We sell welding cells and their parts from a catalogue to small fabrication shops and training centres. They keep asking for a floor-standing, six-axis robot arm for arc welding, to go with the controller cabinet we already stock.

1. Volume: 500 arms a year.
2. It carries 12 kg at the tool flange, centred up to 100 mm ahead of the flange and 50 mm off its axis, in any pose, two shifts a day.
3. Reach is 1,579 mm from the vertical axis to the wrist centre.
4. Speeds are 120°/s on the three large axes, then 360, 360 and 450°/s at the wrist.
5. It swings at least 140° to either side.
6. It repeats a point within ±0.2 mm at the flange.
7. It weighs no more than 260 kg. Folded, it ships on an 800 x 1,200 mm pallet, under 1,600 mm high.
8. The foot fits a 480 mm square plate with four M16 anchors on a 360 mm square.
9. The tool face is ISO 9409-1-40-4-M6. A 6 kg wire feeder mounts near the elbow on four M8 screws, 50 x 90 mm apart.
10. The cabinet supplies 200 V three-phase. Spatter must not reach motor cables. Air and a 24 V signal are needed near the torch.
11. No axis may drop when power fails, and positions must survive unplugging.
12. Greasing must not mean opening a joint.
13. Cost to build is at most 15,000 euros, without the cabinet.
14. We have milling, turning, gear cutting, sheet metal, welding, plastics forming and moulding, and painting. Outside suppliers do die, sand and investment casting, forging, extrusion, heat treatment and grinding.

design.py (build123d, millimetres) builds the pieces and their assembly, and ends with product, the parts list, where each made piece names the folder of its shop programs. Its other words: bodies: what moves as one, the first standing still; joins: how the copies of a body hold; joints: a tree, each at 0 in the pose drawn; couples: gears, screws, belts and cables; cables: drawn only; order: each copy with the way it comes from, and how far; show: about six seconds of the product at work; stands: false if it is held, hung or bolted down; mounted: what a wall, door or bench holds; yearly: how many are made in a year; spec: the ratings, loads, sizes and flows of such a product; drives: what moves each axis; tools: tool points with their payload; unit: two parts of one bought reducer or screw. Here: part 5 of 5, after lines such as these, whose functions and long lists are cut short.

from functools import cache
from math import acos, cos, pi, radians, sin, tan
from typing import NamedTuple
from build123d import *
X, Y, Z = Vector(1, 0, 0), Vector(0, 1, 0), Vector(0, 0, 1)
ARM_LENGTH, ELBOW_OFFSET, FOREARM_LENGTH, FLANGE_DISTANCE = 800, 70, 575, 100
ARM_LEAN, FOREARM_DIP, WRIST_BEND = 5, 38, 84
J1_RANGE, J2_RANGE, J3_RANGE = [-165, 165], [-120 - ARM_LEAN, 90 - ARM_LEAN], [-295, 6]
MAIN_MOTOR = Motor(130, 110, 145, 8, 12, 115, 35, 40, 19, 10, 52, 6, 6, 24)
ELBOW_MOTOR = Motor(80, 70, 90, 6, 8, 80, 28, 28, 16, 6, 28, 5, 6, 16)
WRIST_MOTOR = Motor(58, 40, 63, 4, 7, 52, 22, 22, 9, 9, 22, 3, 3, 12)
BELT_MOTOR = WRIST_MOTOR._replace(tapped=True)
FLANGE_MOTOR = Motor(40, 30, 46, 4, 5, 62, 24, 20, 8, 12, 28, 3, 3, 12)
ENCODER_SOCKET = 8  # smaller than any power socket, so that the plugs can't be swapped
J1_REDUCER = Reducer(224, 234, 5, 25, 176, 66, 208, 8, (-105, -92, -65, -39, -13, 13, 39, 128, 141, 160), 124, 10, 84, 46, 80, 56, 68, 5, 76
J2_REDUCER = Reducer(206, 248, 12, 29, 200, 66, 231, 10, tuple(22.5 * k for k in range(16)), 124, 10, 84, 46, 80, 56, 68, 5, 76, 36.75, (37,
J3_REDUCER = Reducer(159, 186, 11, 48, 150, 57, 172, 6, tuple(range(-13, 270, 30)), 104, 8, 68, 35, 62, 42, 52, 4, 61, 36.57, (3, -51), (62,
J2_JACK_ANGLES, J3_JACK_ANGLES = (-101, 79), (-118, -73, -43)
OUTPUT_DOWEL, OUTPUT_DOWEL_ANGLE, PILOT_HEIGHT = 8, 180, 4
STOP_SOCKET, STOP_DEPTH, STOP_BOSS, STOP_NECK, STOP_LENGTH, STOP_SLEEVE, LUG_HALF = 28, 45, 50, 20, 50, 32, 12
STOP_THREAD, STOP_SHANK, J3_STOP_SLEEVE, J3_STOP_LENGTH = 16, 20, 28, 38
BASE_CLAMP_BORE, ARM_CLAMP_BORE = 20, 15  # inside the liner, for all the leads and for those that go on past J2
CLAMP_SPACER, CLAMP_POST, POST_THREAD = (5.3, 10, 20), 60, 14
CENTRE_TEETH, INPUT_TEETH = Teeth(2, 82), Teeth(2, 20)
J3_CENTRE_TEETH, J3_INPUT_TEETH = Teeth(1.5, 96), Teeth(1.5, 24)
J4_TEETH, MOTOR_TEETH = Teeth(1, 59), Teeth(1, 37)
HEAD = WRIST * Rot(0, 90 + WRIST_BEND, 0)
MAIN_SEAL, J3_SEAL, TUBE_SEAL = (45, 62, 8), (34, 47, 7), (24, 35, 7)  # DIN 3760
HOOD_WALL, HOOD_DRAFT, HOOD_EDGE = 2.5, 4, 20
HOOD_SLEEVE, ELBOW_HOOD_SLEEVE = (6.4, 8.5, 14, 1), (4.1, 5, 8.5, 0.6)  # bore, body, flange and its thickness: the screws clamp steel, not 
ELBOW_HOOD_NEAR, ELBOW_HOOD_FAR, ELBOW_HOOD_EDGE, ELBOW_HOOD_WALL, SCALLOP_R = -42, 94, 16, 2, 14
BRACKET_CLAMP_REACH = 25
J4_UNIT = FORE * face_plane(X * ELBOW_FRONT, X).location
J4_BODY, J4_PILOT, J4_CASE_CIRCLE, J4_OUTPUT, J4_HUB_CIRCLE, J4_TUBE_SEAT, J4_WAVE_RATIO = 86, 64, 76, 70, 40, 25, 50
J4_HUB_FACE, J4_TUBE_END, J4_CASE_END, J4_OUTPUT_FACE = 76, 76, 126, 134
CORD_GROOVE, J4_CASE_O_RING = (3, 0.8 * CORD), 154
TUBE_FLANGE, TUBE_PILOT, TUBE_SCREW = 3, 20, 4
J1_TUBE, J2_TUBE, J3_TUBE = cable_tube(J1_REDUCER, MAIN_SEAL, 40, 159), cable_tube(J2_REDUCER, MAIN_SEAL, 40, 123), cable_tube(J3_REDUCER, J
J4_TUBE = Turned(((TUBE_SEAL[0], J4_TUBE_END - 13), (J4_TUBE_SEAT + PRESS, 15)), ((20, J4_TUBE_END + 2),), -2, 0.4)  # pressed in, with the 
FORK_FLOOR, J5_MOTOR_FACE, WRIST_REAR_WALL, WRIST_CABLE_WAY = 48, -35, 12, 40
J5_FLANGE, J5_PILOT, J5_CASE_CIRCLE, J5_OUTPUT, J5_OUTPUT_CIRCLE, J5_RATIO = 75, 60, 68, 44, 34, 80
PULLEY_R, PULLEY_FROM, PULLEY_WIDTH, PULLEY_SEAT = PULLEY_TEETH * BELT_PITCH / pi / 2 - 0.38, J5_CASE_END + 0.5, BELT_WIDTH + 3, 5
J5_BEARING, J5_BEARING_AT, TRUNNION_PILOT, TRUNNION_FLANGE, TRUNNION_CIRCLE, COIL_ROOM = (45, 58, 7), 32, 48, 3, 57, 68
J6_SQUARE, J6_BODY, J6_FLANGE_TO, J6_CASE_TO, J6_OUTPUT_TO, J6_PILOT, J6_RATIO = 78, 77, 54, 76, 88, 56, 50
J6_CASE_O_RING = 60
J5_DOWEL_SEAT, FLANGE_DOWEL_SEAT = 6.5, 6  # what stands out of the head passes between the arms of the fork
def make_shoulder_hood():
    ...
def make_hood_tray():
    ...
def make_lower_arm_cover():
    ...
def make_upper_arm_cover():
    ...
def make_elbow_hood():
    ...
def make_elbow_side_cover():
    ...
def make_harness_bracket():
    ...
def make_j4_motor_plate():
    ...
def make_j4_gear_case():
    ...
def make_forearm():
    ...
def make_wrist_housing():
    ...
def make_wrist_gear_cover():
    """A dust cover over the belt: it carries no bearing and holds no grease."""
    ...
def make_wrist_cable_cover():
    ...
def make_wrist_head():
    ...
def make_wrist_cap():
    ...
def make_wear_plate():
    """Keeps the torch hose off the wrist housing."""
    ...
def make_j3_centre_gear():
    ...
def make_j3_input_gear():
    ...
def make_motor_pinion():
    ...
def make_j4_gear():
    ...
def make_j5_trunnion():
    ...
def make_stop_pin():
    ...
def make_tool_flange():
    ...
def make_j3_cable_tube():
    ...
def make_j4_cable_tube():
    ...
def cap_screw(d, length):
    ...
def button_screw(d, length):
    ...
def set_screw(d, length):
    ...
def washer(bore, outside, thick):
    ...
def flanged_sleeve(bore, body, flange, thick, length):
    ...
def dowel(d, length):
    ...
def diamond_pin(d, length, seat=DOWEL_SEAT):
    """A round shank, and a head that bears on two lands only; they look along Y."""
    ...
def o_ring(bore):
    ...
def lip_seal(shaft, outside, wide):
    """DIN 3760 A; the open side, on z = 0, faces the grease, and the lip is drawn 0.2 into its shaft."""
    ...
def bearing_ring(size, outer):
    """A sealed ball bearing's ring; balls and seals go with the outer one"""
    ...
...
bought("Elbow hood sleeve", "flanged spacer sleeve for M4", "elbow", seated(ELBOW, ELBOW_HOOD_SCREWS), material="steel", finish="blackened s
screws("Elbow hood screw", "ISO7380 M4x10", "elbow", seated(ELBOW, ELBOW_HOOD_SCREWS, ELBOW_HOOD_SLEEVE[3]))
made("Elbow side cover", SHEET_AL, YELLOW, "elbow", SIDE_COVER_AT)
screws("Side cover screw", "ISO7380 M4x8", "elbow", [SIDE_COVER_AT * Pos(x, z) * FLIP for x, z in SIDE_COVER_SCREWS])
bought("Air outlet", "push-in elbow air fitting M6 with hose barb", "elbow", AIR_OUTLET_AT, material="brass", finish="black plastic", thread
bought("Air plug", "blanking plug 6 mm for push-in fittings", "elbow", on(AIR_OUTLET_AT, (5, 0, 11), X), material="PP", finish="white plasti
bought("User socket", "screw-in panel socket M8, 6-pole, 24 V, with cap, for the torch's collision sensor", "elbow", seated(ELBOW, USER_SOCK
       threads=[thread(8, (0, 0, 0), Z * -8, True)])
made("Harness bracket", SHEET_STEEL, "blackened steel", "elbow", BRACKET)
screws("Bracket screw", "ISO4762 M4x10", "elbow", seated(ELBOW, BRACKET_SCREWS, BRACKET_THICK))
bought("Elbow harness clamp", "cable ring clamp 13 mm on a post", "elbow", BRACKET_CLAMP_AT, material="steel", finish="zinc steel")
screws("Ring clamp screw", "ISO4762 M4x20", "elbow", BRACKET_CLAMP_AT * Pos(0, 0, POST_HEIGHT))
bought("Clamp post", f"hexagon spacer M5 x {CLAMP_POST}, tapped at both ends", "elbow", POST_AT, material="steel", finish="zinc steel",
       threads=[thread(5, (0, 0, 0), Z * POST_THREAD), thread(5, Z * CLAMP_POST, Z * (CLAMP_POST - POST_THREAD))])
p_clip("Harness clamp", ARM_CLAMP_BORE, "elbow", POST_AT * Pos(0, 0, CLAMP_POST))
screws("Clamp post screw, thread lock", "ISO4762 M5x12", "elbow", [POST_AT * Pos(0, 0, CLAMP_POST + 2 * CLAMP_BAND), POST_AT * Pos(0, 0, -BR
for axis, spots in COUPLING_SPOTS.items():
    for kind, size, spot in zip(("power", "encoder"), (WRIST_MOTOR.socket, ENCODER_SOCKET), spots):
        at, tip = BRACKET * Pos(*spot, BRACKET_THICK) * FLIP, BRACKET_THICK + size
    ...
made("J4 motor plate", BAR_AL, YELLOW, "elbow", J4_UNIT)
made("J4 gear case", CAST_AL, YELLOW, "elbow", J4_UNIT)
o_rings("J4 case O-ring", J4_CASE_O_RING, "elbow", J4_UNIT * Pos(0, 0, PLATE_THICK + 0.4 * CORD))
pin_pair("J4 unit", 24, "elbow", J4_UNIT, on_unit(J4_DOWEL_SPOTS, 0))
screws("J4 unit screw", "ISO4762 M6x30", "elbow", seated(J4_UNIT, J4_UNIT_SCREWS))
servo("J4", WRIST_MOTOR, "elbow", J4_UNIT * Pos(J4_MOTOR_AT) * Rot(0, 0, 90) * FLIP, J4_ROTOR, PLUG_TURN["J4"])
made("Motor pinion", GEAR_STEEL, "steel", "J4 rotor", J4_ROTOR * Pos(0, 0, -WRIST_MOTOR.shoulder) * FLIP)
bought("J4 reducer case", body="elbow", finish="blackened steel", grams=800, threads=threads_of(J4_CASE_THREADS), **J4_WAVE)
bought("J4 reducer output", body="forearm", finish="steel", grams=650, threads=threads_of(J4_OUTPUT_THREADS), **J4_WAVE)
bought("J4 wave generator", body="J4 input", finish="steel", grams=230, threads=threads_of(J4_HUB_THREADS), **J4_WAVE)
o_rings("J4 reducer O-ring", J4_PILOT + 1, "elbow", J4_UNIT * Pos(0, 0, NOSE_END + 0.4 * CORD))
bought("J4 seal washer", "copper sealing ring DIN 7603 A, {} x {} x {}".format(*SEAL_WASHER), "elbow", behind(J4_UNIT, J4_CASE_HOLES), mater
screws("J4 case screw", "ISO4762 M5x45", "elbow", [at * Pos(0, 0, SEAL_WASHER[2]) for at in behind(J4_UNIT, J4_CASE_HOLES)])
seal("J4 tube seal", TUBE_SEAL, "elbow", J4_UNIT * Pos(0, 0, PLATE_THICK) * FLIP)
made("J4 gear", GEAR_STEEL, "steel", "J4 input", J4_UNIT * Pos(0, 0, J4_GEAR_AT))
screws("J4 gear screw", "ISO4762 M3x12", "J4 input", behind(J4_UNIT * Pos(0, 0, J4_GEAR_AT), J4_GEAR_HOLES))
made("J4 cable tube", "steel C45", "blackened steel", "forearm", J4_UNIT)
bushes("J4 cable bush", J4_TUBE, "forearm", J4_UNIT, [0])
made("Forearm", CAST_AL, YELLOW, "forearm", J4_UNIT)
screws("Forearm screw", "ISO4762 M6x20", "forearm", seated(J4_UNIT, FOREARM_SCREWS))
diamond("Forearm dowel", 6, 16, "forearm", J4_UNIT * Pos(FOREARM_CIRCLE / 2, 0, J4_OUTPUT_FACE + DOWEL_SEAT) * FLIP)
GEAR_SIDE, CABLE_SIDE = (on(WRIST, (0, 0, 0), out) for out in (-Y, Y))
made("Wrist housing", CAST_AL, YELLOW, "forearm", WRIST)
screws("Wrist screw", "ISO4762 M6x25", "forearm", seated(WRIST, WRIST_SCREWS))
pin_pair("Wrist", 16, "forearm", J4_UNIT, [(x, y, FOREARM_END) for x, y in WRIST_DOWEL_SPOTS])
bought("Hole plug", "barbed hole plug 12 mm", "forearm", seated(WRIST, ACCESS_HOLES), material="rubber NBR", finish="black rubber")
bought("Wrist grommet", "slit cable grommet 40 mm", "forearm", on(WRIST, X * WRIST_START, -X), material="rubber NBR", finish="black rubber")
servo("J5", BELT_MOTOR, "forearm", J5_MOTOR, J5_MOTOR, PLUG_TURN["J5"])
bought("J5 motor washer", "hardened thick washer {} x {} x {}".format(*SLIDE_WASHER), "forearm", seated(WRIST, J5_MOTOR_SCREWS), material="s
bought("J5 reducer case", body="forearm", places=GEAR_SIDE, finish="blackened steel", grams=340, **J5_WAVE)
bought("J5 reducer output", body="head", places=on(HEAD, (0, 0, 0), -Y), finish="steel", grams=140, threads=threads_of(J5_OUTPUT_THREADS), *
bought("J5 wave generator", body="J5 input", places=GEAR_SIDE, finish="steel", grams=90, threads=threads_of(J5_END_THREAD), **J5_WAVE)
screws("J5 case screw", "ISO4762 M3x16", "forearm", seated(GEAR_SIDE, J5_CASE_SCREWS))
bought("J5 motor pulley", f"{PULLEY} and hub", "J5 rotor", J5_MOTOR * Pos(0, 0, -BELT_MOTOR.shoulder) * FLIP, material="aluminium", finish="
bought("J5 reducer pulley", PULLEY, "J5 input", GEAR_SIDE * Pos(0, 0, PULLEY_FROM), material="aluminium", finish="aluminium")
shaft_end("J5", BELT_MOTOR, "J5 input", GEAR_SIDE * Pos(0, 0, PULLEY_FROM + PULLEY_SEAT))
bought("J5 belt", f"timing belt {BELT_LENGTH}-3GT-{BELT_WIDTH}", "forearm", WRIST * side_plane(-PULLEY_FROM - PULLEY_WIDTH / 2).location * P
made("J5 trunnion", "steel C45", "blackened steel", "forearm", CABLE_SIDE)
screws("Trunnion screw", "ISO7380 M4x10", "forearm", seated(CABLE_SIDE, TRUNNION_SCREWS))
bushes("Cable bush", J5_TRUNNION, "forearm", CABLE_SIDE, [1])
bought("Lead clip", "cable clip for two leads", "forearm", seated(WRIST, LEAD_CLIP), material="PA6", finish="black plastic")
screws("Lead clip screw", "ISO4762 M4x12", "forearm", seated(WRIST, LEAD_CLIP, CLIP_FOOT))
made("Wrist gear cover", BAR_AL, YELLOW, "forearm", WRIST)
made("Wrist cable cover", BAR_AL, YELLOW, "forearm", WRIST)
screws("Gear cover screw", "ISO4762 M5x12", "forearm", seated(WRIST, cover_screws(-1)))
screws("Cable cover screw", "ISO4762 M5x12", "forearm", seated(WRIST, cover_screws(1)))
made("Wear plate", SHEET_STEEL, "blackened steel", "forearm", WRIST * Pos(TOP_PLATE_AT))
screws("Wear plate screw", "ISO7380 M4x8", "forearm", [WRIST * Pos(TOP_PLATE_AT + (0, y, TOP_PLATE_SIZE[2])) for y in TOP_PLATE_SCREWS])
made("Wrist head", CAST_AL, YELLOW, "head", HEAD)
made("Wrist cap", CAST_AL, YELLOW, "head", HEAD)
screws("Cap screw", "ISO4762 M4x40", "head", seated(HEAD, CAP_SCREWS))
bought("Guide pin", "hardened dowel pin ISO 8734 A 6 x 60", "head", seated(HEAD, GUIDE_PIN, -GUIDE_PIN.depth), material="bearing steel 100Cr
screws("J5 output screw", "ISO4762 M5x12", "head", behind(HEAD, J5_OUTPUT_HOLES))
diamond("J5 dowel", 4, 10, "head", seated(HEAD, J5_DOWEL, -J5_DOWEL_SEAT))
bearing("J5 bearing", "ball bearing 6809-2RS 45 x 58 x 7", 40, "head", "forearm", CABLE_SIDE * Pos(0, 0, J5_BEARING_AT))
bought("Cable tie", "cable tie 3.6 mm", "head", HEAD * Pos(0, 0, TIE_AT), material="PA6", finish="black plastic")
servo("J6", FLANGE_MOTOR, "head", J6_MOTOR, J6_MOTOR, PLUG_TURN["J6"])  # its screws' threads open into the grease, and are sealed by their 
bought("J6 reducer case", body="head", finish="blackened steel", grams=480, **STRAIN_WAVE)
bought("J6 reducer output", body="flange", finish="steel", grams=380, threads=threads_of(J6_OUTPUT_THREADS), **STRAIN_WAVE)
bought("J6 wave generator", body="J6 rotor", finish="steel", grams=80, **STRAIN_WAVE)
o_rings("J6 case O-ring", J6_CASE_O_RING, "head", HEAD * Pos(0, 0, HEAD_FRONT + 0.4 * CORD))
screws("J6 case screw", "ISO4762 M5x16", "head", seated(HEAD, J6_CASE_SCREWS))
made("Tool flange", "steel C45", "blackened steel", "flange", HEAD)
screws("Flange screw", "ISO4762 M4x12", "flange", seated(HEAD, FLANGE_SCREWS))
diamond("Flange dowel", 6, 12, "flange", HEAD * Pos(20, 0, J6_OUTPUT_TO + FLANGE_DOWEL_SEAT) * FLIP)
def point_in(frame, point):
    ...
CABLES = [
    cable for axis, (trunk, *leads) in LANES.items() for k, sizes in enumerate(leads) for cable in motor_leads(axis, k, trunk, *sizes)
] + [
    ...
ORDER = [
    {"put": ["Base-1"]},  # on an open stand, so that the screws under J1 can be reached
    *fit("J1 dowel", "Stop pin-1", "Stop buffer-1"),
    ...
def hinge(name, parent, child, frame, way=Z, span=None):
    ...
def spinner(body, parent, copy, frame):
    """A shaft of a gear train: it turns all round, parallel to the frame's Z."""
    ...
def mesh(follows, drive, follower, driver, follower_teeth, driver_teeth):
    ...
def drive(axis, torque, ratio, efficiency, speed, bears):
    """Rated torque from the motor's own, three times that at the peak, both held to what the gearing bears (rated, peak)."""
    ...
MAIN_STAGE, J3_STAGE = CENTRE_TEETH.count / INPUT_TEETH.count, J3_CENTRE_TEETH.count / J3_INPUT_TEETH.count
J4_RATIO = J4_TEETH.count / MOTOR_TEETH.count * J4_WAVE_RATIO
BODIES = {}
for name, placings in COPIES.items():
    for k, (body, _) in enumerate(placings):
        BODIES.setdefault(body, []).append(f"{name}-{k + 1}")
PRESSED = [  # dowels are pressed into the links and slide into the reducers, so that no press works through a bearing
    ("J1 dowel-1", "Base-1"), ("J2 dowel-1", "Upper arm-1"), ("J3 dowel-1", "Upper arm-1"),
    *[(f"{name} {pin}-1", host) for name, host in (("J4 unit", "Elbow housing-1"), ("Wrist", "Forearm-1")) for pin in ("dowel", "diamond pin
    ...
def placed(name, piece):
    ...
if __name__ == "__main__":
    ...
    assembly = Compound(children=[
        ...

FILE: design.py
        *placed("J2 motor rotor", motor_rotor(MAIN_MOTOR)),  # J2 motor rotor
        *placed("J2 motor brake", motor_brake(MAIN_MOTOR)),  # J2 motor brake
        *placed("J2 motor encoder", motor_encoder(MAIN_MOTOR)),  # J2 motor encoder
        *placed("J2 plug", cable_plug(MAIN_MOTOR.socket, PLUG_TURN["J2"])),  # J2 plug
        *placed("J2 encoder plug", cable_plug(ENCODER_SOCKET, PLUG_TURN["J2"])),  # J2 encoder plug
        *placed("J2 motor screw", cap_screw(8, 25)),  # J2 motor screw
        *placed("J2 motor O-ring", o_ring(motor_o_ring(MAIN_MOTOR))),  # J2 motor O-ring
        *placed("J2 end washer", washer(*END_WASHER[MAIN_MOTOR.shaft])),  # J2 end washer
        *placed("J2 end screw", cap_screw(6, 16)),  # J2 end screw
        *placed("J3 reducer case", reducer_case(J3_REDUCER, J3_JACK_ANGLES)),  # J3 reducer case
        *placed("J3 reducer output", reducer_output(J3_REDUCER)),  # J3 reducer output
        *placed("J3 reducer input", reducer_input(J3_REDUCER)),  # J3 reducer input
        *placed("J3 case O-ring", o_ring(case_o_ring(J3_REDUCER))),  # J3 case O-ring
        *placed("J3 output O-ring", o_ring(output_o_ring(J3_REDUCER))),  # J3 output O-ring
        *placed("J3 dowel", diamond_pin(OUTPUT_DOWEL, 16)),  # J3 dowel
        *placed("J3 output screw", cap_screw(8, 30)),  # J3 output screw
        *placed("J3 cable tube", make_j3_cable_tube()),  # J3 cable tube
        *placed("J3 tube O-ring", o_ring(J3_REDUCER.hollow)),  # J3 tube O-ring
        *placed("J3 tube screw", button_screw(TUBE_SCREW, 10)),  # J3 tube screw
        *placed("J3 centre gear", make_j3_centre_gear()),  # J3 centre gear
        *placed("J3 hub screw", cap_screw(4, 20)),  # J3 hub screw
        *placed("J3 motor stator", motor_stator(ELBOW_MOTOR)),  # J3 motor stator
        *placed("J3 motor rotor", motor_rotor(ELBOW_MOTOR)),  # J3 motor rotor
        *placed("J3 motor brake", motor_brake(ELBOW_MOTOR)),  # J3 motor brake
        *placed("J3 motor encoder", motor_encoder(ELBOW_MOTOR)),  # J3 motor encoder
        *placed("J3 plug", cable_plug(ELBOW_MOTOR.socket, PLUG_TURN["J3"])),  # J3 plug
        *placed("J3 encoder plug", cable_plug(ENCODER_SOCKET, PLUG_TURN["J3"])),  # J3 encoder plug
        *placed("J3 motor screw", cap_screw(6, 20)),  # J3 motor screw
        *placed("J3 motor O-ring", o_ring(motor_o_ring(ELBOW_MOTOR))),  # J3 motor O-ring
        *placed("J3 end washer", washer(*END_WASHER[ELBOW_MOTOR.shaft])),  # J3 end washer
        *placed("J3 end screw", cap_screw(6, 16)),  # J3 end screw
        *placed("J3 input gear", make_j3_input_gear()),  # J3 input gear
        *placed("J1 case screw", cap_screw(8, 80)),  # J1 case screw
        *placed("J2 case screw", cap_screw(10, 35)),  # J2 case screw
        *placed("J3 case screw", cap_screw(6, 50)),  # J3 case screw
        *placed("J1 tube seal", lip_seal(*MAIN_SEAL)),  # J1 tube seal
        *placed("J2 tube seal", lip_seal(*MAIN_SEAL)),  # J2 tube seal
        *placed("J3 tube seal", lip_seal(*J3_SEAL)),  # J3 tube seal
        *placed("Eyebolt", eyebolt()),  # Eyebolt
        *placed("Stop pin", make_stop_pin()),  # Stop pin
        *placed("Stop buffer", washer(STOP_NECK - 0.4, STOP_SLEEVE, STOP_LENGTH - 1)),  # Stop buffer
        *placed("J3 stop buffer", stop_buffer(J3_STOP_LENGTH)),  # J3 stop buffer
        *placed("Grease nipple", grease_nipple()),  # Grease nipple
        *placed("Grease plug", set_screw(6, 6)),  # Grease plug
        *placed("Grease outlet tube", outlet_tube()),  # Grease outlet tube
        *placed("J1 outlet plug", set_screw(10, 10)),  # J1 outlet plug
        *placed("Hood tray", make_hood_tray()),  # Hood tray
        *placed("Tray screw", cap_screw(5, 10)),  # Tray screw
        *placed("Tray nut", clinch_nut()),  # Tray nut
        *placed("Shoulder hood", make_shoulder_hood()),  # Shoulder hood
        *placed("Shoulder hood sleeve", flanged_sleeve(*HOOD_SLEEVE, HOOD_WALL)),  # Shoulder hood sleeve
        *placed("Shoulder hood screw", button_screw(6, 10)),  # Shoulder hood screw
        *placed("Lower arm cover", make_lower_arm_cover()),  # Lower arm cover
        *placed("Upper arm cover", make_upper_arm_cover()),  # Upper arm cover
        *placed("Lower cover screw", button_screw(8, 16)),  # Lower cover screw
        *placed("Upper cover screw", button_screw(6, 12)),  # Upper cover screw
        *placed("Harness clamp", harness_clamp(ARM_CLAMP_BORE)),  # Harness clamp
        *placed("Harness clamp liner", clamp_liner(ARM_CLAMP_BORE)),  # Harness clamp liner
        *placed("Clamp spacer", washer(*CLAMP_SPACER)),  # Clamp spacer
        *placed("Turret clamp screw", cap_screw(5, 35)),  # Turret clamp screw
        *placed("Harness clamp screw", cap_screw(5, 30)),  # Harness clamp screw
        *placed("Harness guide", harness_guide()),  # Harness guide
        *placed("Harness guide screw", cap_screw(5, 12)),  # Harness guide screw
        *placed("Clamp post", clamp_post()),  # Clamp post
        *placed("Clamp post screw, thread lock", cap_screw(5, 12)),  # Clamp post screw, thread lock
        *placed("Elbow hood", make_elbow_hood()),  # Elbow hood
        *placed("Elbow hood sleeve", flanged_sleeve(*ELBOW_HOOD_SLEEVE, ELBOW_HOOD_WALL)),  # Elbow hood sleeve
        *placed("Elbow hood screw", button_screw(4, 10)),  # Elbow hood screw
        *placed("Elbow side cover", make_elbow_side_cover()),  # Elbow side cover
        *placed("Side cover screw", button_screw(4, 8)),  # Side cover screw
        *placed("Air outlet", air_elbow()),  # Air outlet
        *placed("Air plug", air_plug()),  # Air plug
        *placed("User socket", user_socket()),  # User socket
        *placed("Harness bracket", make_harness_bracket()),  # Harness bracket
        *placed("Bracket screw", cap_screw(4, 10)),  # Bracket screw
        *placed("Wrist power socket", coupling_socket(WRIST_MOTOR.socket)),  # Wrist power socket
        *placed("Wrist power socket nut", thin_nut(WRIST_MOTOR.socket, 18)),  # Wrist power socket nut
        *placed("Wrist power plug", cable_plug(WRIST_MOTOR.socket)),  # Wrist power plug
        *placed("Wrist encoder socket", coupling_socket(ENCODER_SOCKET)),  # Wrist encoder socket
        *placed("Wrist encoder socket nut", thin_nut(ENCODER_SOCKET, 13)),  # Wrist encoder socket nut
        *placed("Wrist encoder plug", cable_plug(ENCODER_SOCKET)),  # Wrist encoder plug
        *placed("J4 motor plate", make_j4_motor_plate()),  # J4 motor plate
        *placed("J4 gear case", make_j4_gear_case()),  # J4 gear case
        *placed("J4 case O-ring", o_ring(J4_CASE_O_RING)),  # J4 case O-ring
        *placed("Elbow harness clamp", ring_clamp(13, BRACKET_CLAMP_REACH)),  # Elbow harness clamp
        *placed("J4 unit dowel", dowel(6, 24)),  # J4 unit dowel
        *placed("J4 unit diamond pin", diamond_pin(6, 24)),  # J4 unit diamond pin
        *placed("J4 unit screw", cap_screw(6, 30)),  # J4 unit screw
        *placed("J4 motor stator", motor_stator(WRIST_MOTOR)),  # J4 motor stator
        *placed("J4 motor rotor", motor_rotor(WRIST_MOTOR)),  # J4 motor rotor
        *placed("J4 motor brake", motor_brake(WRIST_MOTOR)),  # J4 motor brake
        *placed("J4 motor encoder", motor_encoder(WRIST_MOTOR)),  # J4 motor encoder
        *placed("J4 plug", cable_plug(WRIST_MOTOR.socket, PLUG_TURN["J4"])),  # J4 plug
        *placed("J4 encoder plug", cable_plug(ENCODER_SOCKET, PLUG_TURN["J4"])),  # J4 encoder plug
        *placed("J4 motor screw", cap_screw(4, 12)),  # J4 motor screw
        *placed("J4 motor O-ring", o_ring(motor_o_ring(WRIST_MOTOR))),  # J4 motor O-ring
        *placed("J4 end washer", washer(*END_WASHER[WRIST_MOTOR.shaft])),  # J4 end washer
        *placed("J4 end screw", cap_screw(3, 8)),  # J4 end screw
        *placed("Motor pinion", make_motor_pinion()),  # Motor pinion
        *placed("J4 reducer case", j4_reducer_case()),  # J4 reducer case
        *placed("J4 reducer output", j4_reducer_output()),  # J4 reducer output
        *placed("J4 wave generator", j4_wave_generator()),  # J4 wave generator
        *placed("J4 reducer O-ring", o_ring(J4_PILOT + 1)),  # J4 reducer O-ring
        *placed("J4 seal washer", washer(*SEAL_WASHER)),  # J4 seal washer
        *placed("J4 case screw", cap_screw(5, 45)),  # J4 case screw
        *placed("J4 tube seal", lip_seal(*TUBE_SEAL)),  # J4 tube seal
        *placed("J4 gear", make_j4_gear()),  # J4 gear
        *placed("J4 cable tube", make_j4_cable_tube()),  # J4 cable tube
        *placed("J4 gear screw", cap_screw(3, 12)),  # J4 gear screw
        *placed("Forearm", make_forearm()),  # Forearm
        *placed("Forearm screw", cap_screw(6, 20)),  # Forearm screw
        *placed("Forearm dowel", diamond_pin(6, 16)),  # Forearm dowel
        *placed("Wrist housing", make_wrist_housing()),  # Wrist housing
        *placed("Wrist screw", cap_screw(6, 25)),  # Wrist screw
        *placed("Wrist dowel", dowel(6, 16)),  # Wrist dowel
        *placed("Wrist diamond pin", diamond_pin(6, 16)),  # Wrist diamond pin
        *placed("Hole plug", hole_plug()),  # Hole plug
        *placed("Wrist grommet", grommet()),  # Wrist grommet
        *placed("J5 motor stator", motor_stator(BELT_MOTOR)),  # J5 motor stator
        *placed("J5 motor rotor", motor_rotor(BELT_MOTOR)),  # J5 motor rotor
        *placed("J5 motor brake", motor_brake(BELT_MOTOR)),  # J5 motor brake
        *placed("J5 motor encoder", motor_encoder(BELT_MOTOR)),  # J5 motor encoder
        *placed("J5 plug", cable_plug(BELT_MOTOR.socket, PLUG_TURN["J5"])),  # J5 plug
        *placed("J5 encoder plug", cable_plug(ENCODER_SOCKET, PLUG_TURN["J5"])),  # J5 encoder plug
        *placed("J5 motor screw", cap_screw(4, 25)),  # J5 motor screw
        *placed("J5 motor washer", washer(*SLIDE_WASHER)),  # J5 motor washer
        *placed("J5 end washer", washer(*END_WASHER[WRIST_MOTOR.shaft])),  # J5 end washer
        *placed("J5 end screw", cap_screw(3, 8)),  # J5 end screw
        *placed("J5 motor pulley", pulley(PULLEY_FROM + J5_MOTOR_FACE - BELT_MOTOR.shoulder, BELT_MOTOR.shaft_end - BELT_MOTOR.shoulder + 0.5)),  # J5 motor pulley
        *placed("J5 reducer pulley", pulley(0, PULLEY_SEAT)),  # J5 reducer pulley
        *placed("J5 belt", belt()),  # J5 belt
        *placed("J5 reducer case", j5_reducer_case()),  # J5 reducer case
        *placed("J5 reducer output", j5_reducer_output()),  # J5 reducer output
        *placed("J5 wave generator", j5_wave_generator()),  # J5 wave generator
        *placed("J5 case screw", cap_screw(3, 16)),  # J5 case screw
        *placed("J5 output screw", cap_screw(5, 12)),  # J5 output screw
        *placed("J5 dowel", diamond_pin(4, 10, J5_DOWEL_SEAT)),  # J5 dowel
        *placed("Wrist gear cover", make_wrist_gear_cover()),  # Wrist gear cover
        *placed("Wrist cable cover", make_wrist_cable_cover()),  # Wrist cable cover
        *placed("Gear cover screw", cap_screw(5, 12)),  # Gear cover screw
        *placed("Cable cover screw", cap_screw(5, 12)),  # Cable cover screw
        *placed("Wear plate", make_wear_plate()),  # Wear plate
        *placed("Wear plate screw", button_screw(4, 8)),  # Wear plate screw
        *placed("Wrist head", make_wrist_head()),  # Wrist head
        *placed("Wrist cap", make_wrist_cap()),  # Wrist cap
        *placed("Cap screw", cap_screw(4, 40)),  # Cap screw
        *placed("Guide pin", dowel(6, 60)),  # Guide pin
        *placed("J5 trunnion", make_j5_trunnion()),  # J5 trunnion
        *placed("Cable bush", cable_bush(J1_TUBE.inside[0][0])),  # Cable bush
        *placed("J3 cable bush", cable_bush(J3_TUBE.inside[0][0])),  # J3 cable bush
        *placed("J4 cable bush", cable_bush(J4_TUBE.inside[0][0])),  # J4 cable bush
        *placed("Lead clip", lead_clip()),  # Lead clip

        *placed("Lead clip screw", cap_screw(4, 12)),  # Lead clip screw
        *placed("Cable tie", cable_tie()),  # Cable tie
        *placed("Trunnion screw", button_screw(4, 10)),  # Trunnion screw
        *placed("J5 bearing outer ring", bearing_ring(J5_BEARING, outer=True)),  # J5 bearing outer ring
        *placed("J5 bearing inner ring", bearing_ring(J5_BEARING, outer=False)),  # J5 bearing inner ring
        *placed("J6 motor stator", motor_stator(FLANGE_MOTOR)),  # J6 motor stator
        *placed("J6 motor rotor", motor_rotor(FLANGE_MOTOR)),  # J6 motor rotor
        *placed("J6 motor brake", motor_brake(FLANGE_MOTOR)),  # J6 motor brake
        *placed("J6 motor encoder", motor_encoder(FLANGE_MOTOR)),  # J6 motor encoder
        *placed("J6 plug", cable_plug(FLANGE_MOTOR.socket, PLUG_TURN["J6"])),  # J6 plug
        *placed("J6 encoder plug", cable_plug(ENCODER_SOCKET, PLUG_TURN["J6"])),  # J6 encoder plug
        *placed("J6 motor screw", cap_screw(4, 12)),  # J6 motor screw
        *placed("J6 motor O-ring", o_ring(motor_o_ring(FLANGE_MOTOR))),  # J6 motor O-ring
        *placed("J6 end washer", washer(*END_WASHER[FLANGE_MOTOR.shaft])),  # J6 end washer
        *placed("J6 end screw", cap_screw(3, 8)),  # J6 end screw
        *placed("J6 reducer case", strain_wave_case()),  # J6 reducer case
        *placed("J6 reducer output", strain_wave_output()),  # J6 reducer output
        *placed("J6 wave generator", wave_generator()),  # J6 wave generator
        *placed("J6 case O-ring", o_ring(J6_CASE_O_RING)),  # J6 case O-ring
        *placed("J6 case screw", cap_screw(5, 16)),  # J6 case screw
        *placed("Tool flange", make_tool_flange()),  # Tool flange
        *placed("Flange screw", cap_screw(4, 12)),  # Flange screw
        *placed("Flange dowel", diamond_pin(6, 12, FLANGE_DOWEL_SEAT)),  # Flange dowel
    ])

product = {
    "name": "Six-axis arc-welding robot arm, 12 kg",
    "yearly": 500,
    "pieces": PIECES,
    "bodies": BODIES,
    # the tray nuts are clinched, the air plug is held by its fitting's collet, and the rubber plugs and the grommet by their barbs
    # round dowels (m6) and lip seals have their interference in their own tolerances, and are drawn at nominal size
    # screws go in with medium thread locker, and the dust covers of the wrist on liquid gasket
    "joins": [[a, b, "press"] for a, b in PRESSED] + [["Cable tie-1", "J6 motor brake-1", "tie"]],
    "joints": [  # J4 to J6 have software limits only; the controller also keeps the wrist off the base and the shoulder
        hinge("J1", "base", "turret", J1_FRAME, span=J1_RANGE),
        hinge("J2", "turret", "upper arm", J2_FRAME, span=J2_RANGE),
        hinge("J3", "upper arm", "elbow", J3_FRAME, span=J3_RANGE),
        hinge("J4", "elbow", "forearm", J4_UNIT * Pos(0, 0, J4_CASE_END), span=[-190, 190]),
        hinge("J5", "forearm", "head", GEAR_SIDE, span=[WRIST_BEND - 140, WRIST_BEND + 140]),
        hinge("J6", "head", "flange", HEAD * Pos(0, 0, J6_CASE_TO), span=[-320, 320]),
        spinner("J1 input", "turret", "Centre gear-1", J1_FRAME), spinner("J1 rotor", "turret", "Input gear-1", J1_FRAME),
        spinner("J2 input", "turret", "Centre gear-2", J2_FRAME), spinner("J2 rotor", "turret", "Input gear-2", J2_FRAME),
        spinner("J3 input", "elbow", "J3 centre gear-1", J3_FRAME), spinner("J3 rotor", "elbow", "J3 input gear-1", J3_FRAME),
        spinner("J4 input", "elbow", "J4 gear-1", J4_UNIT), spinner("J4 rotor", "elbow", "Motor pinion-1", J4_UNIT),
        spinner("J5 input", "forearm", "J5 reducer pulley-1", GEAR_SIDE), spinner("J5 rotor", "forearm", "J5 motor pulley-1", GEAR_SIDE),
        spinner("J6 rotor", "head", "J6 motor rotor-1", HEAD),
    ],
    "couples": [
        {"follows": "J1 input", "drive": "J1", "ratio": -J1_REDUCER.ratio, "between": ["J1 reducer input-1", "J1 reducer case-1"], "unit": True},
        {"follows": "J2 input", "drive": "J2", "ratio": J2_REDUCER.ratio, "between": ["J2 reducer input-1", "J2 reducer output-1"], "unit": True},
        {"follows": "J3 input", "drive": "J3", "ratio": -J3_REDUCER.ratio, "between": ["J3 reducer input-1", "J3 reducer case-1"], "unit": True},
        mesh("J1 rotor", "J1 input", "Input gear-1", "Centre gear-1", INPUT_TEETH, CENTRE_TEETH),
        mesh("J2 rotor", "J2 input", "Input gear-2", "Centre gear-2", INPUT_TEETH, CENTRE_TEETH),
        mesh("J3 rotor", "J3 input", "J3 input gear-1", "J3 centre gear-1", J3_INPUT_TEETH, J3_CENTRE_TEETH),
        {"follows": "J4 input", "drive": "J4", "ratio": -J4_WAVE_RATIO, "between": ["J4 wave generator-1", "J4 reducer output-1"], "unit": True},
        mesh("J4 rotor", "J4 input", "Motor pinion-1", "J4 gear-1", MOTOR_TEETH, J4_TEETH),
        {"follows": "J5 input", "drive": "J5", "ratio": -J5_RATIO, "between": ["J5 wave generator-1", "J5 reducer output-1"], "unit": True},
        {"follows": "J5 rotor", "drive": "J5 input", "between": ["J5 motor pulley-1", "J5 reducer pulley-1"], "belt": "J5 belt-1"},
        {"follows": "J6 rotor", "drive": "J6", "ratio": -J6_RATIO, "between": ["J6 wave generator-1", "J6 reducer output-1"], "unit": True},
    ],
    "drives": [
        drive("J1", 6, MAIN_STAGE * J1_REDUCER.ratio, 0.8, 120, (490, 1225)),
        drive("J2", 6, MAIN_STAGE * J2_REDUCER.ratio, 0.8, 120, (980, 2000)),
        drive("J3", 2.4, J3_STAGE * J3_REDUCER.ratio, 0.8, 120, (265, 660)),
        drive("J4", 0.64, J4_RATIO, 0.65, 360, (39, 98)),
        drive("J5", 0.64, J5_RATIO, 0.6, 360, (33, 51)),
        drive("J6", 0.32, J6_RATIO, 0.75, 450, (16, 34)),
    ],
    "tools": [{"on": "Tool flange-1", "at": list(point_in(HEAD, Z * FLANGE_DISTANCE)), "payload_kg": 12}],
    "cables": CABLES,
    "order": ORDER,
    "show": [
        {"move": {"J2": -10, "J3": -190, "J5": 130}, "seconds": 1.8},
        {"move": {"J1": -35, "J2": -40, "J3": -205, "J4": 35, "J5": 150, "J6": -90}, "seconds": 1},
        {"move": {"J1": 35, "J4": -35, "J6": 240}, "seconds": 2, "steady": True},
        {"move": {"J1": 0, "J2": 0, "J3": 0, "J4": 0, "J5": 0, "J6": 0}, "seconds": 2},
    ],
    "stands": False,
    "mounted": ["Base-1"],  # on four M16 anchors, which belong to the site
    "spec": {"grams": 230000, "volts": 200, "mates": [["Tool flange-1", "PCD 40"]]},
}
